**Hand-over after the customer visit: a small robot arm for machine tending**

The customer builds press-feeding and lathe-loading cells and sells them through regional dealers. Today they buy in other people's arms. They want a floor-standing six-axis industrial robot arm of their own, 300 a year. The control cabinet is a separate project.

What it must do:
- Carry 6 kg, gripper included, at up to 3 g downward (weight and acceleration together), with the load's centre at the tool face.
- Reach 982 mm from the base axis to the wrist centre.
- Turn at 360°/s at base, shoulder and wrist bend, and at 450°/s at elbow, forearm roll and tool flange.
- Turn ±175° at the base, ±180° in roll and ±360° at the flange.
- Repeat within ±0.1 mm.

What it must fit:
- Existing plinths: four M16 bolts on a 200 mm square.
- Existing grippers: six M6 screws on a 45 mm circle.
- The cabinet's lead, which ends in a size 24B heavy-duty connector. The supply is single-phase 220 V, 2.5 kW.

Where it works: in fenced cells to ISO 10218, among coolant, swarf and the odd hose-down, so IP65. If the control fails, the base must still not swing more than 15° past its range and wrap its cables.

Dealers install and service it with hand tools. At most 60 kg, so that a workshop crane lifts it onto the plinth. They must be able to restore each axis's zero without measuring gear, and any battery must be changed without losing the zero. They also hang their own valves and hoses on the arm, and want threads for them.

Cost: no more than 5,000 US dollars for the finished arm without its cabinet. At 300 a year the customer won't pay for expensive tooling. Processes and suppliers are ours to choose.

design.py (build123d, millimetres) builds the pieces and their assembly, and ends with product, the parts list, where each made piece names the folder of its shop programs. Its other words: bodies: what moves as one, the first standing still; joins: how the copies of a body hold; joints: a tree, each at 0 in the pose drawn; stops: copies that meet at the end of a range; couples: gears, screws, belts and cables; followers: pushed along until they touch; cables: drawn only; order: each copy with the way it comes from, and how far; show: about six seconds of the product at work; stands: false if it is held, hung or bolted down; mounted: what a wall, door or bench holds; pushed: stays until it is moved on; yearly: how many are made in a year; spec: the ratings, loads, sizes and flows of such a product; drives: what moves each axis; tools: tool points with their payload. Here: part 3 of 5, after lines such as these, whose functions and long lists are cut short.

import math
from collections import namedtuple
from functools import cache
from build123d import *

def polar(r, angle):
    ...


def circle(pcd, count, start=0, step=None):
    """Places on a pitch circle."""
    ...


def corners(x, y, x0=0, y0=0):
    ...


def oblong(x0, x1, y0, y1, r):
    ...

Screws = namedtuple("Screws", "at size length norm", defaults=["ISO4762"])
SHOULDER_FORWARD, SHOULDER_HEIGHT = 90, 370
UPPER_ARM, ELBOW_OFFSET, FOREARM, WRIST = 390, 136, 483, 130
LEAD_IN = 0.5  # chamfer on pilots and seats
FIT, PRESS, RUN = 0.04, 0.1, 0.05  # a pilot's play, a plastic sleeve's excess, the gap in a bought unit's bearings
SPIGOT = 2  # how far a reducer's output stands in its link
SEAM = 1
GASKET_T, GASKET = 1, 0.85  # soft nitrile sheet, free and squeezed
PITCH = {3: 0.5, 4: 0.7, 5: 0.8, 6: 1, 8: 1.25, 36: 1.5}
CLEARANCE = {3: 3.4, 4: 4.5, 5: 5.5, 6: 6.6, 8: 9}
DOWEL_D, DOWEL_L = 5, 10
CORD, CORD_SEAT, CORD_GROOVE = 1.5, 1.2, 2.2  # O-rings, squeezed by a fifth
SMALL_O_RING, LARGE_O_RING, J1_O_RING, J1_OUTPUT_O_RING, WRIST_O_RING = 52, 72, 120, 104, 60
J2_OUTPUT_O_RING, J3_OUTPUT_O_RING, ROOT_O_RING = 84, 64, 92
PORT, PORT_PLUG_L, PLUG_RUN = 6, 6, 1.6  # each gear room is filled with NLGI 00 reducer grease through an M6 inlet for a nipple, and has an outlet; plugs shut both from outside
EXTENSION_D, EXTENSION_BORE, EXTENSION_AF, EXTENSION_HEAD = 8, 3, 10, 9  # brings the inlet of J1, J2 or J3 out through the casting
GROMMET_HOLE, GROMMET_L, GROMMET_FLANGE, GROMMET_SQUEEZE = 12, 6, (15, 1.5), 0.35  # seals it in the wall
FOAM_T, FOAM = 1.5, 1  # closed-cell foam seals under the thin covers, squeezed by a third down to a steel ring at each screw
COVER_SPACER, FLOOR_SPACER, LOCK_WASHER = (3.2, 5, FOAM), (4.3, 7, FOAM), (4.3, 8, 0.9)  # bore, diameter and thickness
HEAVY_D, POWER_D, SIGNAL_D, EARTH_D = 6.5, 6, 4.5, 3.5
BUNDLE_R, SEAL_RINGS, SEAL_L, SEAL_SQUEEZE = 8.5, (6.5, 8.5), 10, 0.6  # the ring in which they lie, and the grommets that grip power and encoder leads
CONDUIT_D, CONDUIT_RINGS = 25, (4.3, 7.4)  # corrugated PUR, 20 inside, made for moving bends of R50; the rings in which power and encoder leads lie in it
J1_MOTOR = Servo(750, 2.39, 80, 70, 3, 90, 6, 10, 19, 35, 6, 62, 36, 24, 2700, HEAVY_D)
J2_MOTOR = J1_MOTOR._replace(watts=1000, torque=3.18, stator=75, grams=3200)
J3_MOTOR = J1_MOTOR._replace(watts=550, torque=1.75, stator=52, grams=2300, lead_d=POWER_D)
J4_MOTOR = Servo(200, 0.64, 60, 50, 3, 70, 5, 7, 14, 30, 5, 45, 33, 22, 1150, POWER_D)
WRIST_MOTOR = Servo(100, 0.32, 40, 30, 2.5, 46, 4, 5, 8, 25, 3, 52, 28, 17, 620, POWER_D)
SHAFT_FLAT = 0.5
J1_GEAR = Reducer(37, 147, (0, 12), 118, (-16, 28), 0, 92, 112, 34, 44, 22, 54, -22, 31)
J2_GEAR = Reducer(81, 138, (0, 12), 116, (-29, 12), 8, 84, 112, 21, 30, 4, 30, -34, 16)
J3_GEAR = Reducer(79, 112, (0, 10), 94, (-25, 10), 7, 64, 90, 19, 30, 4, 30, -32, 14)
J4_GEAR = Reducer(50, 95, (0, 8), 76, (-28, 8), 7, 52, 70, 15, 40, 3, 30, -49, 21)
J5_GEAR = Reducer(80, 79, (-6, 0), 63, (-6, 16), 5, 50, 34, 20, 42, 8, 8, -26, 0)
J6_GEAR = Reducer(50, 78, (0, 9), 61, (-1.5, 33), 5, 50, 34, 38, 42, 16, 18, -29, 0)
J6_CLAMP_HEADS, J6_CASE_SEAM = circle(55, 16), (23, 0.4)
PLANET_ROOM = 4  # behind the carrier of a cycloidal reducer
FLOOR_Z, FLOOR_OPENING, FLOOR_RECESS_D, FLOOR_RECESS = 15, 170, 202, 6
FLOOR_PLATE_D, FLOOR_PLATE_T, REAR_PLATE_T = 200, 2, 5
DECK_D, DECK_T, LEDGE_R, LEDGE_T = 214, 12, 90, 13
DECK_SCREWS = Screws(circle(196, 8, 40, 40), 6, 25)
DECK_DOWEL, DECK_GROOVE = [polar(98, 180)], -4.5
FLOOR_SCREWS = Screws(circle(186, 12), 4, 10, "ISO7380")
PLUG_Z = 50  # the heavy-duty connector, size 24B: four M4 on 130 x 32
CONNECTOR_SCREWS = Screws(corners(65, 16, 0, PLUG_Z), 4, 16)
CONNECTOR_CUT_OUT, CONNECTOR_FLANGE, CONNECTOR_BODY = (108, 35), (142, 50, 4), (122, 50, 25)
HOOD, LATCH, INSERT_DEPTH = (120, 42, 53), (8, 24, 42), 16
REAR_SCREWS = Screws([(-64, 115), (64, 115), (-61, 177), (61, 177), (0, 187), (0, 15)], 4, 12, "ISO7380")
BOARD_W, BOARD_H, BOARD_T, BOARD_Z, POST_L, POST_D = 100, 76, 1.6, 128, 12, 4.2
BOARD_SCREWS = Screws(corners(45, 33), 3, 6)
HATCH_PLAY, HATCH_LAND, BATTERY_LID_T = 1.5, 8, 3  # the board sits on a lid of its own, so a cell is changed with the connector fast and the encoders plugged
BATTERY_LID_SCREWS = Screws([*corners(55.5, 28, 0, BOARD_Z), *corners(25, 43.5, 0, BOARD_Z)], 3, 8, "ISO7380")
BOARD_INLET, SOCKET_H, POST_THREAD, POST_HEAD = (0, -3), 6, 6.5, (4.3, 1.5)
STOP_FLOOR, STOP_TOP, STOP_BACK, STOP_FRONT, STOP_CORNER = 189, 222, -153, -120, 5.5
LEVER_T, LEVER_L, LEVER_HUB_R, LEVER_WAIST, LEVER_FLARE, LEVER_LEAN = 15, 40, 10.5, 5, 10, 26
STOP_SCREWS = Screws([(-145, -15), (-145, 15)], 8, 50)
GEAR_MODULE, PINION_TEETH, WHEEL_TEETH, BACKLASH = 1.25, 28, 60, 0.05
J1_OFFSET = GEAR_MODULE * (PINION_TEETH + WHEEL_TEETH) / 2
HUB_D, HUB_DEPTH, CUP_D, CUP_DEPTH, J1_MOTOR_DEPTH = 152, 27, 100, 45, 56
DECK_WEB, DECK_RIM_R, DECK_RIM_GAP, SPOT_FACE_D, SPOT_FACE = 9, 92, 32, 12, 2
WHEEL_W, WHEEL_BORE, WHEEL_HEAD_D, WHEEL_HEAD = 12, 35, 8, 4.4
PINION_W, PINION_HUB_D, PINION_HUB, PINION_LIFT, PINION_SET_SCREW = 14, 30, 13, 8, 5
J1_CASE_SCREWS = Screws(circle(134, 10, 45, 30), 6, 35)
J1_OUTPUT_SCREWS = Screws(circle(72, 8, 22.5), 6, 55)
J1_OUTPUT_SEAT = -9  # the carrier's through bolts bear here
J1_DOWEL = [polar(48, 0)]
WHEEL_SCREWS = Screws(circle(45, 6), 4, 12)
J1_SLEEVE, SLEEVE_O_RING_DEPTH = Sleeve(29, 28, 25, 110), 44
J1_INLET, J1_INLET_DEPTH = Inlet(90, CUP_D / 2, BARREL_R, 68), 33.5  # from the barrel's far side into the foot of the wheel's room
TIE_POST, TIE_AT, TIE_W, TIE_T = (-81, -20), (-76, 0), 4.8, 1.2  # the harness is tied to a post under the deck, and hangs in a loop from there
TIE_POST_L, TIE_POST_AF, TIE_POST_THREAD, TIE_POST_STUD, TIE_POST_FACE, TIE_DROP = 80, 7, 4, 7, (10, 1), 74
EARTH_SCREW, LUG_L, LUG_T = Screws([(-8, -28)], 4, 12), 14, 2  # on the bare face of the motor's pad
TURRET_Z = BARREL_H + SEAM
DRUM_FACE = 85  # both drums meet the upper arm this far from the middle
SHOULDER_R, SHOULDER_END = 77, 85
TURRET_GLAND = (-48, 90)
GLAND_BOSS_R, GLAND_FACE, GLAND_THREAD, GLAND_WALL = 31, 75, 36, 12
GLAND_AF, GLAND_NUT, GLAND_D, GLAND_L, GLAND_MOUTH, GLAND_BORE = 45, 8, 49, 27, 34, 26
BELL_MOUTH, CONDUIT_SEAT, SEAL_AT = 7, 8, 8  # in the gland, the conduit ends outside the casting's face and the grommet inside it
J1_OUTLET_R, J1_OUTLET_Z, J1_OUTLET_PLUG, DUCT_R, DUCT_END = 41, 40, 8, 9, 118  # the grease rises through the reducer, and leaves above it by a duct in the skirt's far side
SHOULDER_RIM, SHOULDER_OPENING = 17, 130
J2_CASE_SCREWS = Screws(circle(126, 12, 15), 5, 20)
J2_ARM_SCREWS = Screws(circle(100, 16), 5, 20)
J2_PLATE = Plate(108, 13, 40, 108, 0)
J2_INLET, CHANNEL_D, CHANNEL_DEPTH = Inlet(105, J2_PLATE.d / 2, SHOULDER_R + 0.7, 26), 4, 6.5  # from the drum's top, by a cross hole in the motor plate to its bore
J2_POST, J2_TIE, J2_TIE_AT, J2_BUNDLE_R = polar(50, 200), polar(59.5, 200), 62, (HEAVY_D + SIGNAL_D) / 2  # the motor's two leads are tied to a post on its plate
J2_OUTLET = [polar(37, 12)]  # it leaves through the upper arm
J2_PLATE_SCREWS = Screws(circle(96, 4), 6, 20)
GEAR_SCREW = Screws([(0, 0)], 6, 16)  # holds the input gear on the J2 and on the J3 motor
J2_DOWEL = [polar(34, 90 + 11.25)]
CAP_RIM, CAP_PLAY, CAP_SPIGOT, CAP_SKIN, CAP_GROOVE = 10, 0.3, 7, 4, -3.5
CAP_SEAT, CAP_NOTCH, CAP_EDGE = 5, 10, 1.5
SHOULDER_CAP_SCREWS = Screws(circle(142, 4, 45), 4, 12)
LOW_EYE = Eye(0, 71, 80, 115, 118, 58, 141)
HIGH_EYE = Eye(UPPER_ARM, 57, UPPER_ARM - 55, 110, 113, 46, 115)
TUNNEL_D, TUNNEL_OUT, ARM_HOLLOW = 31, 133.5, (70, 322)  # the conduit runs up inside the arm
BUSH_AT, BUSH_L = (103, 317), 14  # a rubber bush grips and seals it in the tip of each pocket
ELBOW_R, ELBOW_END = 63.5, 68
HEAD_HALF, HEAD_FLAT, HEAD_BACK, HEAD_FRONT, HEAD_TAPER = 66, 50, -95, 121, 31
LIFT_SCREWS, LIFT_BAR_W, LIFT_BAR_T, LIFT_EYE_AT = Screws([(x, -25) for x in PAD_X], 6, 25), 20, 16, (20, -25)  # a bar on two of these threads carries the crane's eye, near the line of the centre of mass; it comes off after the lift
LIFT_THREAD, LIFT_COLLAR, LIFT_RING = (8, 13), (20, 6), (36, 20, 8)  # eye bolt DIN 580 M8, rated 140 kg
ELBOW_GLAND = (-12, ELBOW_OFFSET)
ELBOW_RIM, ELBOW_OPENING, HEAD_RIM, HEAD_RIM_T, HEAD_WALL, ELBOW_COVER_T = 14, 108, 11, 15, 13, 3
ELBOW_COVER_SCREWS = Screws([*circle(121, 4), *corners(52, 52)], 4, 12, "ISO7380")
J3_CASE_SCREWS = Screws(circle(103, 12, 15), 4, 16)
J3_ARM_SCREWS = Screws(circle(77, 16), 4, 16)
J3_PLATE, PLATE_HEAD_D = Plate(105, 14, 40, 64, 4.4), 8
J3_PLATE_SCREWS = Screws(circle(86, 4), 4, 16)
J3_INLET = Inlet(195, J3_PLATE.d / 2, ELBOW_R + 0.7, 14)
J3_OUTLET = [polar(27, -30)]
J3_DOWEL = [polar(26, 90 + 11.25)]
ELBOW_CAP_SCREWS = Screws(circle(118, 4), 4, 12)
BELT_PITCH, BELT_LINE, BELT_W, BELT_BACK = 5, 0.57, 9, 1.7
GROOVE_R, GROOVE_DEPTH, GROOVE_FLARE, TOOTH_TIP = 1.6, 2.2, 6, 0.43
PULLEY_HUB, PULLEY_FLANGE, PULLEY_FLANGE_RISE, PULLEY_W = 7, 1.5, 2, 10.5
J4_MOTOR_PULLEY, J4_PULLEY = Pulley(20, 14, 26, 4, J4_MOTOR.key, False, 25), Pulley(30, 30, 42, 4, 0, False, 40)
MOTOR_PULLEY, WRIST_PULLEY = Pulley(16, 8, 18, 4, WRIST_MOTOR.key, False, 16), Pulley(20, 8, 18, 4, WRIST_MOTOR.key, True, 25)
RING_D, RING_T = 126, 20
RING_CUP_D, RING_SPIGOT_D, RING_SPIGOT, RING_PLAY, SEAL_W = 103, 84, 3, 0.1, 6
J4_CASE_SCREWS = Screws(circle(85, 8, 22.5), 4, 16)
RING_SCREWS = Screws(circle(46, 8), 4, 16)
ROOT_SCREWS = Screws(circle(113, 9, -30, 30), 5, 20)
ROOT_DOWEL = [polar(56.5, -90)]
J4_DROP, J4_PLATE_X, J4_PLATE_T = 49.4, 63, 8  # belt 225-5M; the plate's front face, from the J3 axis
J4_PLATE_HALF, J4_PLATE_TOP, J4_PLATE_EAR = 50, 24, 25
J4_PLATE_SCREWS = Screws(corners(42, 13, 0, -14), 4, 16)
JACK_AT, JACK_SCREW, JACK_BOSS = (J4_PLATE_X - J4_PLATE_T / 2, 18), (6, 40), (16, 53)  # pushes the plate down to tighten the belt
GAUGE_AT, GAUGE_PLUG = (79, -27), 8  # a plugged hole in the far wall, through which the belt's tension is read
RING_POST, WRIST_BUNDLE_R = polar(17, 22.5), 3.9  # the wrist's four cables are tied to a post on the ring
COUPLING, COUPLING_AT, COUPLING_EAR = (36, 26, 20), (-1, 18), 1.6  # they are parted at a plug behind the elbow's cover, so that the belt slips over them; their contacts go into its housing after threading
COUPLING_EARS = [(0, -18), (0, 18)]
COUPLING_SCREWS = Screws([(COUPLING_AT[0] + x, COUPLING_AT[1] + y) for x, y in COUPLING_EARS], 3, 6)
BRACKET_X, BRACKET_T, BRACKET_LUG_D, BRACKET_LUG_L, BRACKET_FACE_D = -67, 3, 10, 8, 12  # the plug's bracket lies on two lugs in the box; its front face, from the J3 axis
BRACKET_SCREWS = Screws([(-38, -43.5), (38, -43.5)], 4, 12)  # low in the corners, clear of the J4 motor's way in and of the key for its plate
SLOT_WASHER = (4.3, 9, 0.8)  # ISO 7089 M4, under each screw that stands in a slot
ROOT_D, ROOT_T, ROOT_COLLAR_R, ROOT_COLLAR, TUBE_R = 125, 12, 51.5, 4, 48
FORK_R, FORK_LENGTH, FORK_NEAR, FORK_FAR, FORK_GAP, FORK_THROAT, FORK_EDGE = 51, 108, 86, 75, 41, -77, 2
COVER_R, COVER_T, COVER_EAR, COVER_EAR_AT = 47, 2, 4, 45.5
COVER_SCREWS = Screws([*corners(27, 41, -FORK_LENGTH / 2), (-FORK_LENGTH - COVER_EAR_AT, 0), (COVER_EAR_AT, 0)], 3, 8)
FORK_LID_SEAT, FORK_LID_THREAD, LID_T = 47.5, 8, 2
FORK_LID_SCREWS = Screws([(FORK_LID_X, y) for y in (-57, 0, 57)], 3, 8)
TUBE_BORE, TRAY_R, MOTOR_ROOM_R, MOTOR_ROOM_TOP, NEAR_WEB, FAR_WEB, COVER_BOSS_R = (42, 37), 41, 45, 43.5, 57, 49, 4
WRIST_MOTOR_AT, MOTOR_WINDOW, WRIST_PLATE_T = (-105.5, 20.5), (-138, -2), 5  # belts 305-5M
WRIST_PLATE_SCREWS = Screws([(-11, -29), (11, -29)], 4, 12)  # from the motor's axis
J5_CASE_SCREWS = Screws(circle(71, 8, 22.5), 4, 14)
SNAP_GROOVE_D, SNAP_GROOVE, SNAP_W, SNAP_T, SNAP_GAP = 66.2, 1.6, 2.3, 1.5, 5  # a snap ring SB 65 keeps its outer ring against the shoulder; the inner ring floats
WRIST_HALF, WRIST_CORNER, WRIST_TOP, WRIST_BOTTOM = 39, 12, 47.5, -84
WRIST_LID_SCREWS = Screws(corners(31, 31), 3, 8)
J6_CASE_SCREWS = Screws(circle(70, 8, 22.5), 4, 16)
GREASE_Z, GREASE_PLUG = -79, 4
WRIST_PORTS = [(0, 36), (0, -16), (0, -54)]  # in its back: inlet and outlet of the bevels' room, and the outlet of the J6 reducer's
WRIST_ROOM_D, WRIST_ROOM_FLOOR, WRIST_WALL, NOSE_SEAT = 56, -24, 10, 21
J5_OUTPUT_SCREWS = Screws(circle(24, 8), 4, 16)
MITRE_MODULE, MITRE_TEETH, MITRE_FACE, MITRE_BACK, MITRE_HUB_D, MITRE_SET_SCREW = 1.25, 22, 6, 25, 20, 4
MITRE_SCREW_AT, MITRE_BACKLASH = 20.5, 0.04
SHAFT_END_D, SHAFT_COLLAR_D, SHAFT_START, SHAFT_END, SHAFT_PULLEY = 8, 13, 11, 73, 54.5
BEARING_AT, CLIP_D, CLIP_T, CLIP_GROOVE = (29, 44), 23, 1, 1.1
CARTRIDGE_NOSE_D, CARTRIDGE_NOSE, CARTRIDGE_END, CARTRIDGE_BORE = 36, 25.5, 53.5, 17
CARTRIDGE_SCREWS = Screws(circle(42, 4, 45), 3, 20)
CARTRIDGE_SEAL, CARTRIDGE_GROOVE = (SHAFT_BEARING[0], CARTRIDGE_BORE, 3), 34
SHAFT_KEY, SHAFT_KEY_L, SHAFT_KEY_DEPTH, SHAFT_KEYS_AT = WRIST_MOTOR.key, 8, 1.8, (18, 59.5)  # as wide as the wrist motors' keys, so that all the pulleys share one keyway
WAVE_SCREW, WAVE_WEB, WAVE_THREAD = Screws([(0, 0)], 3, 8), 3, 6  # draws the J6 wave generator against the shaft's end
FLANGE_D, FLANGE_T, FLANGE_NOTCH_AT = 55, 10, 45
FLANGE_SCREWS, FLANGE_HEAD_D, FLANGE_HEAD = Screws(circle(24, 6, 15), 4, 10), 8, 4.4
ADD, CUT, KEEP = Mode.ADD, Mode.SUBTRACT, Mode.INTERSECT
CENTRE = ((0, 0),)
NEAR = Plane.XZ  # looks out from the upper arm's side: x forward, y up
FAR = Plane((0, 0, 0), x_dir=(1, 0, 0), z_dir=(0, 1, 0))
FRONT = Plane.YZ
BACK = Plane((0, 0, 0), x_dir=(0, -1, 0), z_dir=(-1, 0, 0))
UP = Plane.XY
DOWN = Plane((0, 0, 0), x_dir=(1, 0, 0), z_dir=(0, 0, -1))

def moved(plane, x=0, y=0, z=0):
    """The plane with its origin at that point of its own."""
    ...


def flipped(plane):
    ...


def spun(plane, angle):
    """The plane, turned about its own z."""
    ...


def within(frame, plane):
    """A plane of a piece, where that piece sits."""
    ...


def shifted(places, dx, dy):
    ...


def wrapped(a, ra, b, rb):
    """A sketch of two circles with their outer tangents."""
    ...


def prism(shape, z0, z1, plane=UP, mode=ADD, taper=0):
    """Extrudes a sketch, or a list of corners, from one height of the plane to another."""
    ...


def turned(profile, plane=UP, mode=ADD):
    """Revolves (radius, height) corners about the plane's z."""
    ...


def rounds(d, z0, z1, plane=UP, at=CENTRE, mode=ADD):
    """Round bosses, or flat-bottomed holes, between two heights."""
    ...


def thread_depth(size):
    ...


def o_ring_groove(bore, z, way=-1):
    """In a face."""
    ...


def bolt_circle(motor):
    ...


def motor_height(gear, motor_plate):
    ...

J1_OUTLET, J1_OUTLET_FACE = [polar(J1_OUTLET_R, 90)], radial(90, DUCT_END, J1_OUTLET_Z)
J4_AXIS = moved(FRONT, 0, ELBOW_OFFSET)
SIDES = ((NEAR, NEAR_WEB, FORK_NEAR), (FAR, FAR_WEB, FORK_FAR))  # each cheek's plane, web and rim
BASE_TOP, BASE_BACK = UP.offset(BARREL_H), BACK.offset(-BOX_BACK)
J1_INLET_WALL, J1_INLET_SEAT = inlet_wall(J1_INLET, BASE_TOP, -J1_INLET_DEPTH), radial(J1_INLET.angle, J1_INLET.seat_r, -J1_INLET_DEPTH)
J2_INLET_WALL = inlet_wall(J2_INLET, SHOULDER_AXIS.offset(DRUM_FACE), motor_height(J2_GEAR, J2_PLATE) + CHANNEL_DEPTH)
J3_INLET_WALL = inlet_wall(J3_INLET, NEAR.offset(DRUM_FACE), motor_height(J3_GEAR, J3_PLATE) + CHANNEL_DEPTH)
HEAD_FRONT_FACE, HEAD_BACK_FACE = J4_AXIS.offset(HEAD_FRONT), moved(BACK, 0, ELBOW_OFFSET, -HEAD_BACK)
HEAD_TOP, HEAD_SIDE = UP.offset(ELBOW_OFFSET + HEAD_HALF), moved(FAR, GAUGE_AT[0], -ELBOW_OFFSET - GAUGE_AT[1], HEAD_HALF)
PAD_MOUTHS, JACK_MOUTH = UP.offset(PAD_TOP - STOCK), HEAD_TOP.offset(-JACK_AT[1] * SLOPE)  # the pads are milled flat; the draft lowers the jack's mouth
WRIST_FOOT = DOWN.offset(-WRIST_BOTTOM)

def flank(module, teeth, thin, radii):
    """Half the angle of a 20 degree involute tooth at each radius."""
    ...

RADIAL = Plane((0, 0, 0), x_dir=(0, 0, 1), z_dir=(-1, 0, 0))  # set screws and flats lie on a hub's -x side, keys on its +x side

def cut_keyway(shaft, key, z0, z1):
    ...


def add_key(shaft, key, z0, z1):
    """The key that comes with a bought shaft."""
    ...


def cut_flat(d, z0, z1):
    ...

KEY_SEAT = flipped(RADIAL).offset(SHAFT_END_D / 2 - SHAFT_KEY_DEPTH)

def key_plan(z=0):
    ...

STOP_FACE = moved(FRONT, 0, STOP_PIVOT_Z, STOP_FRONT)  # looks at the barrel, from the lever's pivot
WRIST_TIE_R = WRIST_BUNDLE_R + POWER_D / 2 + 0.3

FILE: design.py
@cache
def make_rotor(motor, end_screw=0):
    front = -motor.stator - motor.brake
    with BuildPart() as piece:
        rounds(motor.shaft - 0.02, front - 8, motor.reach)
        rounds(motor.frame / 2, 6 - motor.stator, -motor.flange - 4)  # magnets
        rounds(motor.frame * 0.6, -motor.stator - 10.5, -motor.stator - 6.5)  # brake disc
        rounds(motor.frame / 2, front - 8, front - 7)  # code disc
        add_key(motor.shaft, motor.key, motor.pilot_h + 5, motor.reach - 2)
        if end_screw:
            rounds(end_screw, motor.reach - thread_depth(end_screw), motor.reach, mode=CUT)
    return piece.part


def race(gear):
    """Heights of the output bearing, between case and output."""
    return gear.body[1] - 9, gear.body[1] - 3


def gear_floor(gear):
    return gear.body[0] + gear.back + RUN * bool(gear.back)


def case_features(gear):
    rounds(gear.body_d - FIT, *gear.body)
    rounds(gear.flange_d, *gear.flange)
    rounds(gear.core_d + 2 * RUN, gear.body[0] + gear.back, gear.body[1], mode=CUT)
    rounds(gear.core_d + 6 + 2 * RUN, race(gear)[0] - RUN, race(gear)[1] + RUN, mode=CUT)
    rounds(gear.shaft_d + 1, *gear.body, mode=CUT)


def output_features(gear, own_bearings=True):
    """An input with bearings of its own is captive in the unit; one without comes and goes with the shaft that carries it."""
    rounds(gear.core_d, gear_floor(gear), gear.body[1] + 0.5 * (gear.out_d > gear.core_d))
    rounds(gear.core_d + 6, *race(gear))
    rounds(gear.out_d - FIT, gear.body[1] + 0.5 * (gear.out_d > gear.core_d), gear.out_z)
    rounds(gear.cup_d + 2 * RUN, gear_floor(gear), gear.cup_top + RUN, mode=CUT)
    if own_bearings:
        rounds(gear.cup_d + 3 + 2 * RUN, gear.cup_top - 4 - RUN, gear.cup_top + RUN, mode=CUT)
    if gear.hollow:
        rounds(gear.hollow, gear.cup_top, gear.out_z, mode=CUT)


def input_features(gear, own_bearings=True):
    rounds(gear.cup_d, gear_floor(gear) + 0.5, gear.cup_top)
    if own_bearings:
        rounds(gear.cup_d + 3, gear.cup_top - 4, gear.cup_top)
    rounds(gear.shaft_d - 0.02, gear.shaft_z, gear_floor(gear) + 0.5 - 1 * (not gear.back))


def blind(screws, z, depth):
    """Tapped holes of a bought unit, from the face at z; a negative depth goes down."""
    rounds(screws.size, z, z + depth, at=screws.at, mode=CUT)


def threads(screws, z, depth):
    return [{"male": False, "d": screws.size, "pitch": PITCH[screws.size], "from": [x, y, z], "to": [x, y, z + depth]} for x, y in screws.at]


# The reducers' tapped holes: screws, face, depth
J1_CASE_TAPS, J1_INPUT_TAPS = (J1_CASE_SCREWS, 0, J1_GEAR.flange[1]), (WHEEL_SCREWS, J1_GEAR.shaft_z, 5.5)
J2_CASE_TAPS, J2_OUTPUT_TAPS = (J2_PLATE_SCREWS, J2_GEAR.body[0] + SPIGOT, 11), (J2_ARM_SCREWS, J2_GEAR.out_z, -8.5)
J3_CASE_TAPS, J3_OUTPUT_TAPS = (J3_PLATE_SCREWS, J3_GEAR.body[0], 10), (J3_ARM_SCREWS, J3_GEAR.out_z, -8.5)
J4_OUTPUT_TAPS = (RING_SCREWS, J4_GEAR.out_z, -9)
J5_OUTPUT_TAPS, J6_OUTPUT_TAPS = (J5_OUTPUT_SCREWS, J5_GEAR.out_z, -10), (FLANGE_SCREWS, J6_GEAR.out_z, -9)


def make_j1_case():
    with BuildPart() as case:
        case_features(J1_GEAR)
        blind(*J1_CASE_TAPS)
        o_ring_groove(J1_O_RING, 0, 1)
    return case.part


def make_j1_output():
    with BuildPart() as output:
        output_features(J1_GEAR)
        rounds(CLEARANCE[6], J1_GEAR.body[0], J1_GEAR.out_z, at=J1_OUTPUT_SCREWS.at, mode=CUT)
        rounds(11, J1_GEAR.body[0], J1_OUTPUT_SEAT, at=J1_OUTPUT_SCREWS.at, mode=CUT)
        rounds(PORT - PITCH[PORT], J1_GEAR.body[0], J1_GEAR.out_z, at=J1_OUTLET, mode=CUT)
        rounds(DOWEL_D, J1_GEAR.out_z - DOWEL_L / 2, J1_GEAR.out_z, at=J1_DOWEL, mode=CUT)
        o_ring_groove(J1_OUTPUT_O_RING, J1_GEAR.out_z)
    return output.part


def make_j1_input():
    with BuildPart() as shaft:
        input_features(J1_GEAR)
        rounds(J1_GEAR.cup_d, J1_GEAR.shaft_z, 0)
        rounds(WHEEL_BORE - FIT, J1_GEAR.shaft_z - 4, J1_GEAR.shaft_z)
        rounds(J1_GEAR.hollow, J1_GEAR.shaft_z - 4, J1_GEAR.cup_top, mode=CUT)
        blind(*J1_INPUT_TAPS)
    return shaft.part


def cycloidal_case(gear, screws, motor_plate, taps, o_ring):
    with BuildPart() as case:
        case_features(gear)
        rounds(CLEARANCE[screws.size], *gear.flange, at=screws.at, mode=CUT)
        rounds(motor_plate.spigot_d, gear.body[0], gear.body[0] + SPIGOT, mode=CUT)
        rounds(motor_plate.bore, *gear.body, mode=CUT)
        blind(*taps)
        o_ring_groove(o_ring, gear.body[0] + SPIGOT, 1)
    return case.part


def cycloidal_output(gear, taps, dowel, outlet, o_ring):
    with BuildPart() as output:
        output_features(gear, own_bearings=False)
        rounds(gear.core_d - 4, gear_floor(gear), gear_floor(gear) + PLANET_ROOM, mode=CUT)
        rounds(PORT - PITCH[PORT], gear_floor(gear), gear.out_z, at=outlet, mode=CUT)
        blind(*taps)
        rounds(DOWEL_D, gear.out_z - DOWEL_L / 2, gear.out_z, at=dowel, mode=CUT)
        o_ring_groove(o_ring, gear.out_z)
    return output.part


def input_gear(gear, motor, motor_plate):
    """Keyed on the motor's shaft, and drawn against its end by one screw; it slides into mesh with the motor."""
    end = motor_height(gear, motor_plate) + motor.reach
    with BuildPart() as pinion:
        turned([(0, gear.shaft_z), (gear.cup_d / 2, gear.shaft_z), (gear.cup_d / 2, gear.cup_top - 1), (gear.cup_d / 2 - 1, gear.cup_top), (0, gear.cup_top)])
        rounds(motor.shaft, gear.shaft_z, end, mode=CUT)
        cut_keyway(motor.shaft, motor.key, gear.shaft_z, end)
        rounds(CLEARANCE[GEAR_SCREW.size], end, gear.cup_top, mode=CUT)
    return pinion.part


def make_j2_case():
    return cycloidal_case(J2_GEAR, J2_CASE_SCREWS, J2_PLATE, J2_CASE_TAPS, LARGE_O_RING)


def make_j2_output():
    return cycloidal_output(J2_GEAR, J2_OUTPUT_TAPS, J2_DOWEL, J2_OUTLET, J2_OUTPUT_O_RING)


def make_j2_input():
    return input_gear(J2_GEAR, J2_MOTOR, J2_PLATE)


def make_j3_case():
    return cycloidal_case(J3_GEAR, J3_CASE_SCREWS, J3_PLATE, J3_CASE_TAPS, SMALL_O_RING)


def make_j3_output():
    return cycloidal_output(J3_GEAR, J3_OUTPUT_TAPS, J3_DOWEL, J3_OUTLET, J3_OUTPUT_O_RING)

def make_j3_input():
    return input_gear(J3_GEAR, J3_MOTOR, J3_PLATE)


def wave_case(gear, screws):
    with BuildPart() as case:
        case_features(gear)
        rounds(CLEARANCE[screws.size], *gear.flange, at=screws.at, mode=CUT)
    return case.part


def wave_output(gear, taps, own_bearings=True):
    with BuildPart() as output:
        output_features(gear, own_bearings)
        blind(*taps)
    return output.part


def make_j4_case():
    return wave_case(J4_GEAR, J4_CASE_SCREWS)


def make_j4_output():
    return wave_output(J4_GEAR, J4_OUTPUT_TAPS)


def make_j4_input():
    with BuildPart() as shaft:
        input_features(J4_GEAR)
        rounds(J4_GEAR.hollow, J4_GEAR.shaft_z, J4_GEAR.cup_top, mode=CUT)
        cut_flat(J4_GEAR.shaft_d, J4_GEAR.shaft_z, J4_GEAR.body[0] - 1)
    return shaft.part


def make_j5_case():
    return wave_case(J5_GEAR, J5_CASE_SCREWS)


def make_j5_output():
    return wave_output(J5_GEAR, J5_OUTPUT_TAPS)


def make_j5_input():
    with BuildPart() as shaft:
        input_features(J5_GEAR)
        add_key(J5_GEAR.shaft_d, SHAFT_KEY, J5_GEAR.shaft_z + 2, J5_GEAR.shaft_z + PULLEY_L - 1)
    return shaft.part


def make_j6_case():
    seam, gap = J6_CASE_SEAM
    with BuildPart() as case:
        add(wave_case(J6_GEAR, J6_CASE_SCREWS))
        rounds(J6_GEAR.cup_d + 1, *J6_GEAR.body, mode=CUT)
        turned(corners(gap, gap / 2, J6_GEAR.body_d / 2, seam), mode=CUT)
        rounds(4.5, J6_GEAR.body[1], J6_GEAR.body[1] + 2.5, at=J6_CLAMP_HEADS)  # the screws that close its crossed-roller bearing
    return case.part


def make_j6_output():
    return wave_output(J6_GEAR, J6_OUTPUT_TAPS, own_bearings=False)


def make_j6_input():
    end = SHAFT_END + WRIST_BOTTOM
    with BuildPart() as hub:
        input_features(J6_GEAR, own_bearings=False)
        rounds(SHAFT_END_D, J6_GEAR.shaft_z, end, mode=CUT)
        cut_keyway(SHAFT_END_D, SHAFT_KEY, J6_GEAR.shaft_z, end)
        rounds(CLEARANCE[WAVE_SCREW.size], end, J6_GEAR.cup_top, mode=CUT)
        rounds(SHAFT_END_D, end + WAVE_WEB, J6_GEAR.cup_top, mode=CUT)
    return hub.part


def make_mitre_gear():
    """Origin at the apex of the pitch cone, a tooth on the x axis."""
    pitch, lean = MITRE_MODULE * MITRE_TEETH / 2, math.sqrt(0.5)
    toe = 1 - MITRE_FACE * lean / pitch
    rises = [MITRE_MODULE * k for k in (-1.25, -0.5, 0.2, 1, 1.3)]
    halves = flank(MITRE_MODULE, MITRE_TEETH / lean, MITRE_BACKLASH, [pitch / lean + h for h in rises])
    side = [((pitch / lean + h) * math.radians(180 * lean / MITRE_TEETH - a), h) for h, a in zip(rises, halves)]
    gap = [Vector(pitch + h * lean, w * way, pitch - h * lean) for way, row in ((1, side), (-1, side[::-1])) for w, h in row]
    tip, root = [(pitch + h * lean, pitch - h * lean) for h in (MITRE_MODULE, -2 * MITRE_MODULE)]
    with BuildPart(mode=Mode.PRIVATE) as cutter:
        loft([Face(Wire.make_polygon([p * k for p in gap])) for k in (toe - 0.1, 1.1)], ruled=True)
    with BuildPart() as gear:
        turned([(SHAFT_END_D / 2, root[1] * toe), (root[0] * toe, root[1] * toe), (tip[0] * toe, tip[1] * toe), tip, root, (MITRE_HUB_D / 2, root[1]), (MITRE_HUB_D / 2, MITRE_BACK), (SHAFT_END_D / 2, MITRE_BACK)])
        with PolarLocations(0, MITRE_TEETH, 180 / MITRE_TEETH):
            add(cutter.part, mode=CUT)
        rounds(MITRE_SET_SCREW, 0, MITRE_HUB_D, RADIAL, [(MITRE_SCREW_AT, 0)], CUT)
        cut_keyway(SHAFT_END_D, SHAFT_KEY, 0, MITRE_BACK)
    return gear.part


PULLEY_L = PULLEY_HUB + PULLEY_FLANGE + PULLEY_W


def pulley_r(size):
    return size.teeth * BELT_PITCH / (2 * math.pi) - BELT_LINE


def pulley_teeth(size):
    """Where the teeth begin and end."""
    start = PULLEY_HUB + (0 if size.flange_outside else PULLEY_FLANGE)
    return start, start + PULLEY_W


@cache
def make_pulley(size):
    """One flange each: the two pulleys of a belt have theirs on opposite sides."""
    r, (start, end) = pulley_r(size), pulley_teeth(size)
    root = r - GROOVE_DEPTH + GROOVE_R
    groove = wrapped((root, 0), GROOVE_R, (root + 4, 0), GROOVE_R + 4 * math.sin(math.radians(GROOVE_FLARE)))
    with BuildSketch() as teeth:
        Circle(r)
        with PolarLocations(0, size.teeth):
            add(groove, mode=CUT)
        fillet([v for v in teeth.vertices() if math.hypot(v.X, v.Y) > r - 0.01], TOOTH_TIP)
    with BuildPart() as pulley:
        rounds(size.hub_d, 0, PULLEY_HUB)
        prism(teeth.sketch, start, end)
        rounds(2 * (r + PULLEY_FLANGE_RISE), *((end, PULLEY_L) if size.flange_outside else (PULLEY_HUB, start)))
        rounds(size.bore, 0, PULLEY_L, mode=CUT)
        rounds(size.set_screw, 0, size.hub_d, RADIAL, [(PULLEY_HUB / 2, 0)], CUT)
        if size.key:
            cut_keyway(size.bore, size.key, 0, PULLEY_L)
    return pulley.part


def belt(driven, motor, motor_at):
    """Origin on the driven pulley's axis. Only its back is drawn, not the teeth in the pulleys' grooves"""
    with BuildPart() as piece:
        for more, mode in ((BELT_BACK, ADD), (0, CUT)):
            prism(wrapped((0, 0), pulley_r(driven) + more, motor_at, pulley_r(motor) + more), 0, BELT_W, mode=mode)
    return piece.part


def make_j4_belt():
    return belt(J4_PULLEY, J4_MOTOR_PULLEY, (0, -J4_DROP))


def make_wrist_belt():
    return belt(WRIST_PULLEY, MOTOR_PULLEY, WRIST_MOTOR_AT)


@cache
def make_bearing_ring(size, outer):
    bore, outside, width = size
    split = bore + 0.32 * (outside - bore)
    with BuildPart() as ring:
        rounds(outside if outer else split, 0, width)
        rounds(split + 2 * RUN if outer else bore, 0, width, mode=CUT)
    return ring.part


def make_circlip():
    """DIN 472, 22 x 1."""
    with BuildPart() as clip:
        rounds(CLIP_D, 0, CLIP_T)
        rounds(CLIP_D - 4.6, 0, CLIP_T, mode=CUT)
        prism([(0, 0), polar(CLIP_D, -20), polar(CLIP_D, 20)], 0, CLIP_T, mode=CUT)
    return clip.part


def make_snap_ring():
    """Of flat wire and without lugs, so that it stays off the thin bearing's inner ring."""
    with BuildPart() as ring:
        rounds(SNAP_GROOVE_D, 0, SNAP_T)
        rounds(SNAP_GROOVE_D - 2 * SNAP_W, 0, SNAP_T, mode=CUT)
        prism([(0, -SNAP_GAP / 2), (SNAP_GROOVE_D, -SNAP_GAP / 2), (SNAP_GROOVE_D, SNAP_GAP / 2), (0, SNAP_GAP / 2)], 0, SNAP_T, mode=CUT)
    return ring.part


@cache
def make_o_ring(bore):
    with BuildPart() as ring:
        Torus((bore + CORD) / 2, CORD / 2)
    return ring.part


J4_SEAL = (J4_GEAR.flange_d, RING_CUP_D, SEAL_W)


def make_lip_seal(size):
    """Its open side, toward what it keeps back, looks along z."""
    lip, back, w = size[0] / 2, size[1] / 2, size[2]
    with BuildPart() as seal:
        turned([(back, 0), (back, w), (back - 1.2, w), (back - 1.2, w / 5), (lip + 1.6, w / 5), (lip + 1.4, w * 5 / 6), (lip - 0.2, w * 2 / 3), (lip + 0.6, 0)])
    return seal.part


def make_gland():
    """Conduit gland, M36 x 1.5."""
    with BuildPart() as gland:
        prism(circle(GLAND_AF / math.cos(math.pi / 6), 6), 0, GLAND_NUT)
        turned([(0, 1 - GLAND_WALL), (GLAND_THREAD / 2, 1 - GLAND_WALL), (GLAND_THREAD / 2, 0), (GLAND_AF / 2 - 1, 0), (GLAND_AF / 2 - 1, GLAND_NUT), (GLAND_D / 2, GLAND_NUT, 1.5),
                (GLAND_D / 2, GLAND_L - 7, 8), (GLAND_MOUTH / 2 + 3, GLAND_L, 1.5), (0, GLAND_L)])
        rounds(GLAND_MOUTH, GLAND_L - BELL_MOUTH, GLAND_L, mode=CUT)
        rounds(CONDUIT_D, CONDUIT_SEAT, GLAND_L, mode=CUT)
        rounds(GLAND_BORE, -GLAND_WALL, CONDUIT_SEAT, mode=CUT)
    return gland.part


def block(size, z0, z1, mode=ADD):
    prism(oblong(-size[0] / 2, size[0] / 2, -size[1] / 2, size[1] / 2, 3), z0, z1, mode=mode)


def make_connector_housing():
    with BuildPart() as housing:
        block(CONNECTOR_FLANGE, 0, CONNECTOR_FLANGE[2])
        block(CONNECTOR_BODY, 0, CONNECTOR_BODY[2])
        block(CONNECTOR_CUT_OUT, 0, CONNECTOR_BODY[2], CUT)
        rounds(CLEARANCE[4], 0, CONNECTOR_FLANGE[2], at=shifted(CONNECTOR_SCREWS.at, 0, -PLUG_Z), mode=CUT)
        thick, wide, reach = LATCH
        for side in (-1, 1):  # the two latches
            prism(oblong(0, thick, -wide / 2, wide / 2, 2), 10, reach, moved(UP, side * (HOOD[0] + thick) / 2 - thick / 2))
    return housing.part


def make_connector_insert():
    with BuildPart() as insert:
        block(CONNECTOR_CUT_OUT, 0, CONNECTOR_BODY[2] - 2)
        block([size - 3 for size in CONNECTOR_CUT_OUT], -INSERT_DEPTH, 0)
    return insert.part


def make_connector_hood():
    with BuildPart() as hood:
        block(HOOD, CONNECTOR_BODY[2], CONNECTOR_BODY[2] + HOOD[2])
        fillet(hood.faces().sort_by(Axis.Z)[-1].edges(), 2)
        block(CONNECTOR_CUT_OUT, CONNECTOR_BODY[2], CONNECTOR_BODY[2] + HOOD[2] - 3, CUT)
    return hood.part


def make_tie_post():
    with BuildPart() as post:
        prism(circle(TIE_POST_AF / math.cos(math.pi / 6), 6), 0, TIE_POST_L)
        rounds(TIE_POST_THREAD, -TIE_POST_STUD, 0)
    return post.part


def tie(post, at, bundle_r):
    with BuildPart() as loop:
        for more, mode in ((TIE_T, ADD), (0, CUT)):
            prism(wrapped(post, TIE_POST_AF / math.sqrt(3) + more, at, bundle_r + more), 0, TIE_W, mode=mode)
    return loop.part


def make_cable_tie():
    return tie(TIE_POST, TIE_AT, BUNDLE_R + POWER_D / 2 + 0.3)


def make_turret_tie():
    return tie(J2_POST, J2_TIE, J2_BUNDLE_R)


def make_forearm_tie():
    return tie(RING_POST, (0, 0), WRIST_TIE_R)


def make_bracket_tie():
    """Round the bracket's tab and the cables that lie on it; origin in the middle of the cables."""
    with BuildPart() as loop:
        for more, mode in ((TIE_T, ADD), (0, CUT)):
            r, back = WRIST_TIE_R + more, WRIST_TIE_R + BRACKET_T + more
            rounds(2 * r, 0, TIE_W, mode=mode)
            prism([(0, -r), (back, -r), (back, r), (0, r)], 0, TIE_W, mode=mode)
    return loop.part


def make_harness_seal():
    """A split rubber plug that grips four power and four encoder cables."""
    with BuildPart() as seal:
        rounds(GLAND_BORE + 2 * SEAL_SQUEEZE, 0, SEAL_L)
        for d, r, start in zip((POWER_D, SIGNAL_D), SEAL_RINGS, (0, 45)):
            rounds(d, 0, SEAL_L, at=circle(2 * r, 4, start), mode=CUT)
    return seal.part


def make_conduit_bush():
    """A split rubber bush, ribbed inside to sit in the conduit's corrugations; drawn smooth"""
    return make_ring(CONDUIT_D, TUNNEL_D + 2 * SEAL_SQUEEZE, BUSH_L)


def make_extension(inlet):
    """For a grease nipple; origin in the shoulder of its stud, which has a sealing thread."""
    top = inlet.length + EXTENSION_HEAD
    with BuildPart() as tube:
        rounds(PORT, -PORT_PLUG_L, 0)
        rounds(EXTENSION_D, 0, inlet.length)
        prism(circle(EXTENSION_AF / math.cos(math.pi / 6), 6), inlet.length, top)
        rounds(EXTENSION_BORE, -PORT_PLUG_L, top, mode=CUT)
        rounds(PORT, top - PORT_PLUG_L - PLUG_RUN, top, mode=CUT)
    return tube.part


def make_grommet():
    """Origin under its flange."""
    with BuildPart() as grommet:
        rounds(GROMMET_HOLE + 2 * GROMMET_SQUEEZE, -GROMMET_L, 0)
        rounds(GROMMET_FLANGE[0], 0, GROMMET_FLANGE[1])
        rounds(EXTENSION_D, -GROMMET_L, GROMMET_FLANGE[1], mode=CUT)
    return grommet.part


def make_wrist_coupling():
    """Socket and plug, mated; origin under the middle of the socket's ears."""
    length, width, height = COUPLING
    with BuildPart() as coupling:
        block((length, width), 0, height)
        prism(wrapped(COUPLING_EARS[0], 4, COUPLING_EARS[1], 4), 0, COUPLING_EAR)
        rounds(CLEARANCE[COUPLING_SCREWS.size], 0, COUPLING_EAR, at=COUPLING_EARS, mode=CUT)
    return coupling.part


def make_ring(bore, d, t):
    with BuildPart() as ring:
        rounds(d, 0, t)
        rounds(bore, 0, t, mode=CUT)
    return ring.part


def make_shaft_key():
    with BuildPart() as key:
        prism(key_plan(), 0, SHAFT_KEY)
    return key.part


def make_board_post():
    """Its hexagon head is squeezed flush into the plate, which flows into a groove under it; drawn as a tight band"""
    with BuildPart() as post:
        rounds(POST_D, 0, POST_L)
        rounds(POST_HEAD[0], 0, POST_HEAD[1])
        rounds(BOARD_SCREWS.size, POST_L - POST_THREAD, POST_L, mode=CUT)
    return post.part


def make_earth_lug():
    with BuildPart() as lug:
        prism(wrapped((0, 0), 4.5, (-LUG_L, 0), 2.5), 0, LUG_T)
        rounds(LOCK_WASHER[0], 0, LUG_T, mode=CUT)
    return lug.part


def make_lifting_eye():
    """Origin under its collar."""
    (size, length), (collar_d, collar), (ring_d, bore, thick) = LIFT_THREAD, LIFT_COLLAR, LIFT_RING
    with BuildPart() as eye:
        rounds(size, -length, 0)
        rounds(collar_d, 0, collar)
        turned(oblong(bore / 2, ring_d / 2, -thick / 2, thick / 2, 3), moved(FRONT, 0, ring_d / 2 + 0.5))
    return eye.part


def make_dowel():
    with BuildPart() as dowel:
        rounds(DOWEL_D, 0, DOWEL_L)
        chamfer(dowel.edges().filter_by(GeomType.CIRCLE), LEAD_IN)
    return dowel.part


HEADS = {"ISO4762": {3: (5.5, 3, 2.5), 4: (7, 4, 3), 5: (8.5, 5, 4), 6: (10, 6, 5), 8: (13, 8, 6)}, "ISO7380": {3: (5.7, 1.65, 2), 4: (7.6, 2.2, 2.5)},
         "ISO4026": {3: (3, 0, 1.5), 4: (4, 0, 2), 5: (5, 0, 2.5), 6: (6, 0, 3), 8: (8, 0, 4)}}  # head's diameter and height, key


@cache
def make_screw(norm, size, length):
    head_d, head_h, key = HEADS[norm][size]
    r, top, tip = size / 2, head_d / 2, 0.12 * size
    head = {"ISO4762": [(top, 0), (top, 0.9 * head_h), (top - 0.1 * head_h, head_h)], "ISO7380": [(top, 0), (top, 0.15 * head_h), (0.9 * top, 0.4 * head_h), (0.65 * key, head_h)], "ISO4026": []}[norm]
    with BuildPart() as piece:
        turned([(0, -length), (r - tip, -length), (r, tip - length), (r, 0), *head, (0, head_h)])
        prism(circle(key / math.cos(math.pi / 6), 6), head_h - (0.55 * head_h or size / 2), head_h, mode=CUT)
    return piece.part


# ---------------------------------------------------------------- where everything sits

SHOULDER = moved(UP, SHOULDER_FORWARD, 0, SHOULDER_HEIGHT)
ELBOW = SHOULDER.offset(UPPER_ARM)
WRIST_CENTRE = moved(ELBOW, FOREARM, 0, ELBOW_OFFSET)
TURRET = UP.offset(TURRET_Z)


# The reducers' frames
J1 = BASE_TOP
J2 = within(SHOULDER, NEAR.offset(DRUM_FACE))
J3 = within(ELBOW, NEAR.offset(DRUM_FACE))
J4 = within(ELBOW, HEAD_FRONT_FACE)
J5 = within(WRIST_CENTRE, FAR.offset(-NEAR_WEB))
J6 = within(WRIST_CENTRE, WRIST_FOOT)
J1_INPUT = spun(J1, 180 / WHEEL_TEETH)
CHEEKS = [within(WRIST_CENTRE, plane) for plane, web, rim in SIDES]
CARTRIDGES = [CHEEKS[1], spun(within(WRIST_CENTRE, DOWN), -90)]  # across the fork, and toward the flange
J6_INPUT = CARTRIDGES[1].offset(-WRIST_BOTTOM)

# The motors' frames
J4_PLATE = J4.offset(J4_PLATE_X - J4_PLATE_T - HEAD_FRONT)
M1 = moved(J1, J1_OFFSET, 0, -J1_MOTOR_DEPTH)
M2 = J2.offset(motor_height(J2_GEAR, J2_PLATE))
M3 = J3.offset(motor_height(J3_GEAR, J3_PLATE))
M4 = moved(J4_PLATE, 0, -J4_DROP)
M5, M6 = moved(CHEEKS[0], *WRIST_MOTOR_AT, NEAR_WEB), moved(CHEEKS[1], *WRIST_MOTOR_AT, FAR_WEB)
MOTORS = {"J1": (J1_MOTOR, M1), "J2": (J2_MOTOR, M2), "J3": (J3_MOTOR, M3), "J4": (J4_MOTOR, M4), "J5": (WRIST_MOTOR, M5), "J6": (WRIST_MOTOR, M6)}

# Gears, pulleys and belts
PINION, WHEEL = M1.offset(PINION_LIFT), J1_INPUT.offset(J1_GEAR.shaft_z - WHEEL_W)
J4_DRIVEN = flipped(J4.offset(J4_GEAR.shaft_z + PULLEY_L))
J4_DRIVER = moved(J4, 0, -J4_DROP, J4_GEAR.shaft_z - pulley_teeth(J4_MOTOR_PULLEY)[0])
WRIST_DRIVEN = [CHEEKS[0].offset(NEAR_WEB - J5_GEAR.shaft_z - PULLEY_L), CHEEKS[1].offset(SHAFT_PULLEY)]
WRIST_DRIVERS = [moved(hub, *WRIST_MOTOR_AT, -PULLEY_FLANGE) for hub in WRIST_DRIVEN]
BELT_PLAY = (PULLEY_W - BELT_W) / 2

# Covers and fittings
REAR = BASE_BACK.offset(GASKET + REAR_PLATE_T)
CONNECTOR = moved(REAR, 0, PLUG_Z)
BATTERY_LID_FACE = REAR.offset(GASKET + BATTERY_LID_T)
BOARD = moved(FRONT, 0, BOARD_Z, BATTERY_LID_FACE.origin.X + POST_L)
UNDER_DECK = within(J1, DOWN.offset(J1_MOTOR_DEPTH))
EARTH = moved(UNDER_DECK, *EARTH_SCREW.at[0])
FLOOR = DOWN.offset(-FLOOR_RECESS)
SHOULDER_CAP_AT, ELBOW_CAP_AT = within(SHOULDER, FAR.offset(SHOULDER_END)), within(ELBOW, FAR.offset(ELBOW_END))
ELBOW_BACK = within(ELBOW, HEAD_BACK_FACE)
LIFT = within(ELBOW, PAD_MOUTHS)
BRACKET = within(ELBOW, J4_AXIS.offset(BRACKET_X - BRACKET_T))
COUPLING_SEAT = moved(BRACKET, *COUPLING_AT)
FORK_LID_FACE = WRIST_CENTRE.offset(FORK_LID_SEAT)
BUSHES = [moved(SHOULDER, 0, -TUNNEL_OUT, up) for up in (BUSH_AT[0], BUSH_AT[1] - BUSH_L)]
INLETS = {"J1": (J1_INLET, J1_INLET_WALL), "J2": (J2_INLET, within(TURRET, J2_INLET_WALL)), "J3": (J3_INLET, within(ELBOW, J3_INLET_WALL))}
EXTENSIONS = {axis: wall.offset(inlet.seat_r - inlet.wall_r) for axis, (inlet, wall) in INLETS.items()}
GLANDS = [within(TURRET, moved(NEAR, *TURRET_GLAND, GLAND_FACE)), within(ELBOW, moved(NEAR, *ELBOW_GLAND, GLAND_FACE))]
RIMS = [CHEEKS[0].offset(FORK_NEAR), CHEEKS[1].offset(FORK_FAR)]
COVERS = [rim.offset(FOAM) for rim in RIMS]
RING, FLANGE = J4.offset(SEAM), J6.offset(J6_GEAR.out_z - SPIGOT)
RING_FRONT = RING.offset(RING_T + RING_SPIGOT)
UNDER_WEB = within(J1, DOWN.offset(DECK_WEB - TIE_POST_FACE[1]))
TIE_POSTS = [moved(UNDER_WEB, *TIE_POST), moved(RING_FRONT, *RING_POST), flipped(moved(M2, *J2_POST))]
KEY_SEATS = [moved(within(cartridge, KEY_SEAT), z) for cartridge in CARTRIDGES for z in SHAFT_KEYS_AT]

# The stop's lever leans on the buffer on the far side
STOP_BACK_FACE = flipped(STOP_FACE).offset(STOP_FRONT - STOP_BACK)
LEVER = spun(STOP_FACE.offset(-LEVER_T), -LEVER_LEAN)


def motor_screws(axis, length):
    motor, frame = MOTORS[axis]
    return Screws(bolt_circle(motor), motor.bolt, length), frame, -motor.flange, -1


def set_screw(hub, z, size, length, seat):
    """It lies in a hub at height z, and bears on the shaft at that radius."""
    return Screws([(z, 0)], size, length, "ISO4026"), within(hub, RADIAL), seat + length, 1


def plugs(at, frame, z=0, size=PORT, length=PORT_PLUG_L):
    """Screw plugs, flush with the face at z."""
    return Screws(at, size, length, "ISO4026"), frame, z, 1


def inlet_plug(axis):
    return plugs(CENTRE, EXTENSIONS[axis], INLETS[axis][0].length + EXTENSION_HEAD)


ON_SHAFT = SHAFT_END_D / 2

# Each set of screws: its sizes, the frame of its pattern, the height of its seat, and the side of its heads.
# Cap screws are class 12.9. All get a sealing thread locker, but for the earth screw and the elbow cover's: these earth it, by serrated washers on spots that are left bare. The lifting bar's get none either, since it comes off.
# The flanges of the reducers and of the cartridges get a film of flange sealant
SCREWED = {
    "Deck screw": (DECK_SCREWS, J1, 0, 1),
    "Floor screw": (FLOOR_SCREWS, FLOOR, FOAM + FLOOR_PLATE_T, 1),
    "Rear screw": (REAR_SCREWS, REAR, 0, 1),
    "Connector screw": (CONNECTOR_SCREWS, REAR, CONNECTOR_FLANGE[2], 1),
    "Board screw": (BOARD_SCREWS, BOARD, BOARD_T, 1),
    "Battery lid screw": (BATTERY_LID_SCREWS, BATTERY_LID_FACE, 0, 1),
    "Stop screw": (STOP_SCREWS, UP, STOP_TOP, 1),
    "Earth screw": (EARTH_SCREW, UNDER_DECK, LUG_T + LOCK_WASHER[2], 1),
    "J1 inlet plug": inlet_plug("J1"),
    "J1 outlet plug": plugs(CENTRE, within(TURRET, J1_OUTLET_FACE), size=J1_OUTLET_PLUG, length=J1_OUTLET_PLUG),
    "J1 motor screw": motor_screws("J1", 20),
    "Pinion set screw": set_screw(PINION, PINION_HUB / 2, PINION_SET_SCREW, 5, J1_MOTOR.shaft / 2),
    "Wheel screw": (WHEEL_SCREWS, WHEEL, WHEEL_HEAD, -1),
    "J1 case screw": (J1_CASE_SCREWS, J1, SPOT_FACE - HUB_DEPTH, -1),

    "J1 output screw": (J1_OUTPUT_SCREWS, J1, J1_OUTPUT_SEAT, -1),
    "J2 case screw": (J2_CASE_SCREWS, J2, J2_GEAR.flange[1], 1),
    "J2 plate screw": (J2_PLATE_SCREWS, M2, 0, -1),
    "J2 motor screw": motor_screws("J2", 20),
    "J2 shaft screw": (GEAR_SCREW, J2, J2_GEAR.cup_top, 1),
    "J2 arm screw": (J2_ARM_SCREWS, J2, LOW_EYE.seat - DRUM_FACE, 1),
    "J2 inlet plug": inlet_plug("J2"),
    "J2 outlet plug": plugs(J2_OUTLET, J2, LOW_EYE.seat - DRUM_FACE),
    "Shoulder cap screw": (SHOULDER_CAP_SCREWS, SHOULDER_CAP_AT, CAP_SEAT, 1),
    "J3 case screw": (J3_CASE_SCREWS, J3, J3_GEAR.flange[1], 1),
    "J3 plate screw": (J3_PLATE_SCREWS, M3, J3_PLATE.sunk, -1),
    "J3 motor screw": motor_screws("J3", 20),
    "J3 shaft screw": (GEAR_SCREW, J3, J3_GEAR.cup_top, 1),
    "J3 arm screw": (J3_ARM_SCREWS, J3, HIGH_EYE.seat - DRUM_FACE, 1),
    "J3 inlet plug": inlet_plug("J3"),
    "J3 outlet plug": plugs(J3_OUTLET, J3, HIGH_EYE.seat - DRUM_FACE),
    "Elbow cap screw": (ELBOW_CAP_SCREWS, ELBOW_CAP_AT, CAP_SEAT, 1),
    "Elbow cover screw": (ELBOW_COVER_SCREWS, ELBOW_BACK, GASKET + ELBOW_COVER_T + LOCK_WASHER[2], 1),
    "Lifting bar screw": (LIFT_SCREWS, LIFT, LIFT_BAR_T, 1),
    "Bracket screw": (BRACKET_SCREWS, BRACKET, 0, -1),
    "Coupling screw": (COUPLING_SCREWS, BRACKET, -COUPLING_EAR, -1),
    "J4 case screw": (J4_CASE_SCREWS, J4, J4_GEAR.flange[1], 1),
    "J4 plate screw": (J4_PLATE_SCREWS, J4_PLATE, -SLOT_WASHER[2], -1),
    "J4 motor screw": motor_screws("J4", 16),
    "Jack screw": (Screws([JACK_AT], *JACK_SCREW, "ISO4026"), ELBOW, ELBOW_OFFSET + J4_PLATE_TOP + JACK_SCREW[1], 1),
    "Gauge plug": plugs(CENTRE, within(ELBOW, HEAD_SIDE), size=GAUGE_PLUG),
    "J4 motor set screw": set_screw(J4_DRIVER, PULLEY_HUB / 2, J4_MOTOR_PULLEY.set_screw, 6, J4_MOTOR.shaft / 2),
    "J4 input set screw": set_screw(J4_DRIVEN, PULLEY_HUB / 2, J4_PULLEY.set_screw, 6, J4_GEAR.shaft_d / 2 - SHAFT_FLAT),
    "Ring screw": (RING_SCREWS, RING, RING_T + RING_SPIGOT, 1),
    "Forearm screw": (ROOT_SCREWS, RING, RING_T + ROOT_T, 1),
    "J5 case screw": (J5_CASE_SCREWS, J5, J5_GEAR.flange[0], -1),
    "J5 output screw": (J5_OUTPUT_SCREWS, CHEEKS[0], WRIST_HALF - WRIST_WALL, -1),
    "J5 plate screw": (WRIST_PLATE_SCREWS, M5, WRIST_PLATE_T + SLOT_WASHER[2], 1),
    "J5 motor screw": motor_screws("J5", 10),
    "J5 motor set screw": set_screw(WRIST_DRIVERS[0], PULLEY_HUB / 2, MOTOR_PULLEY.set_screw, 5, ON_SHAFT),
    "J5 input set screw": set_screw(WRIST_DRIVEN[0], PULLEY_HUB / 2, WRIST_PULLEY.set_screw, 5, ON_SHAFT),
    "J6 plate screw": (WRIST_PLATE_SCREWS, M6, WRIST_PLATE_T + SLOT_WASHER[2], 1),
    "J6 motor screw": motor_screws("J6", 10),
    "J6 motor set screw": set_screw(WRIST_DRIVERS[1], PULLEY_HUB / 2, MOTOR_PULLEY.set_screw, 5, ON_SHAFT),
    "Cross shaft set screw": set_screw(WRIST_DRIVEN[1], PULLEY_HUB / 2, WRIST_PULLEY.set_screw, 5, ON_SHAFT),
    "Cross gear set screw": set_screw(CARTRIDGES[0], MITRE_SCREW_AT, MITRE_SET_SCREW, 6, ON_SHAFT),
    "J6 gear set screw": set_screw(CARTRIDGES[1], MITRE_SCREW_AT, MITRE_SET_SCREW, 6, ON_SHAFT),
    "Cross cartridge screw": (CARTRIDGE_SCREWS, CARTRIDGES[0], CARTRIDGE_END, 1),
    "J6 cartridge screw": (CARTRIDGE_SCREWS, CARTRIDGES[1], CARTRIDGE_END, 1),
    "Wave generator screw": (WAVE_SCREW, CARTRIDGES[1], SHAFT_END + WAVE_WEB, 1),
    "J6 case screw": (J6_CASE_SCREWS, J6, J6_GEAR.flange[1], 1),
    "Flange screw": (FLANGE_SCREWS, FLANGE, FLANGE_T - FLANGE_HEAD, 1),
    "Grease plug": plugs([(0, GREASE_Z)], within(WRIST_CENTRE, FRONT), WRIST_HALF, GREASE_PLUG),
    "Wrist plug": plugs(WRIST_PORTS, within(WRIST_CENTRE, BACK), WRIST_HALF),
    "Near cover screw": (COVER_SCREWS, COVERS[0], COVER_T, 1),
    "Far cover screw": (COVER_SCREWS, COVERS[1], COVER_T, 1),
    "Fork lid screw": (FORK_LID_SCREWS, FORK_LID_FACE, FOAM + LID_T, 1),
    "Wrist lid screw": (WRIST_LID_SCREWS, WRIST_CENTRE, WRIST_TOP + LID_T, 1),
}

# Washers on the tensioning slots: where they lie on each motor plate
SLOTTED = {"J4": [flipped(moved(J4_PLATE, x, y)) for x, y in J4_PLATE_SCREWS.at],
           **{axis: [moved(MOTORS[axis][1], x, y, WRIST_PLATE_T) for x, y in WRIST_PLATE_SCREWS.at] for axis in ("J5", "J6")}}

# Dowels: the face in which each stands half deep
DOWELS = [moved(J1, *DECK_DOWEL[0], -DECK_T), moved(J1, *J1_DOWEL[0], J1_GEAR.out_z), moved(J2, *J2_DOWEL[0], J2_GEAR.out_z),
          moved(J3, *J3_DOWEL[0], J3_GEAR.out_z), moved(RING, *ROOT_DOWEL[0], RING_T)]

# O-rings: bore, and the middle of the groove
O_RINGS = {
    "J1 motor O-ring": (LARGE_O_RING, M1.offset(CORD_SEAT / 2)),
    "J1 case O-ring": (J1_O_RING, J1.offset(CORD_SEAT / 2)),
    "J1 output O-ring": (J1_OUTPUT_O_RING, J1.offset(J1_GEAR.out_z - CORD_SEAT / 2)),
    "J2 motor O-ring": (LARGE_O_RING, M2.offset(CORD_SEAT / 2)),
    "J2 case O-ring": (LARGE_O_RING, M2.offset(J2_PLATE.t + CORD_SEAT / 2)),
    "J2 output O-ring": (J2_OUTPUT_O_RING, J2.offset(J2_GEAR.out_z - CORD_SEAT / 2)),
    "J3 motor O-ring": (LARGE_O_RING, M3.offset(CORD_SEAT / 2)),
    "J3 case O-ring": (SMALL_O_RING, M3.offset(J3_PLATE.t + CORD_SEAT / 2)),
    "J3 output O-ring": (J3_OUTPUT_O_RING, J3.offset(J3_GEAR.out_z - CORD_SEAT / 2)),
    "Deck O-ring": (round(DECK_D - 2 * CORD), J1.offset(DECK_GROOVE)),
    "Sleeve O-ring": (J1_SLEEVE.seat_d, J1.offset(-SLEEVE_O_RING_DEPTH)),
    "Root O-ring": (ROOT_O_RING, RING.offset(RING_T - CORD_SEAT / 2)),
    "Cross cartridge O-ring": (round(CARTRIDGE_NOSE_D - 2 * CORD), CARTRIDGES[0].offset(CARTRIDGE_GROOVE)),
    "J6 cartridge O-ring": (round(CARTRIDGE_NOSE_D - 2 * CORD), CARTRIDGES[1].offset(CARTRIDGE_GROOVE)),
    "Shoulder cap O-ring": (round(SHOULDER_OPENING - 2 * CORD), SHOULDER_CAP_AT.offset(CAP_GROOVE)),
    "Elbow cap O-ring": (round(ELBOW_OPENING - 2 * CORD), ELBOW_CAP_AT.offset(CAP_GROOVE)),
    "Wrist lid O-ring": (WRIST_O_RING, WRIST_CENTRE.offset(WRIST_TOP - CORD_SEAT / 2)),
}
SHAFT_BEARINGS = [cartridge.offset(z) for cartridge in CARTRIDGES for z in BEARING_AT]


def screwed(name):
    screws, frame, z, way = SCREWED[name]
    seats = [moved(frame, x, y, z) for x, y in screws.at]
    return [(seat if way > 0 else flipped(seat)).location * make_screw(screws.norm, screws.size, screws.length) for seat in seats]


def sealed(name):
    bore, groove = O_RINGS[name]
    return groove.location * make_o_ring(bore)


X, Y, Z = Vector(1, 0, 0), Vector(0, 1, 0), Vector(0, 0, 1)


def laid(body, at, way, *moves):
    """A route as (body, point, direction). A move is a straight length, a quarter turn as (new direction, radius), or the next body."""
    points, s = [(body, at, way)], math.sqrt(0.5)
    for move in moves:
        at, way = points[-1][1:]
        if isinstance(move, str):
            body = move
        elif isinstance(move, tuple):
            to, r = move
            points += [(body, at + (way * s + to * (1 - s)) * r, (way + to) * s), (body, at + (way + to) * r, to)]
        else:
            points.append((body, at + way * move, way))
    return points


def sections(points, side):
    """Cross sections of a bundle along a route, without a twist from one to the next."""
    planes = []
    for body, at, way in points:
        way = way.normalized()
        side = (side - way * side.dot(way)).normalized()
        planes.append((body, Plane(at, x_dir=side, z_dir=way)))
    return planes


# From its tie the harness hangs in a loop in the barrel and rises through J1, so that half a metre of it twists
TIE = UNDER_WEB.offset(TIE_DROP)
BOW_R, LOOP_R, LOOP_DROP, LOOP_RISE = 28, 33, 82, 63
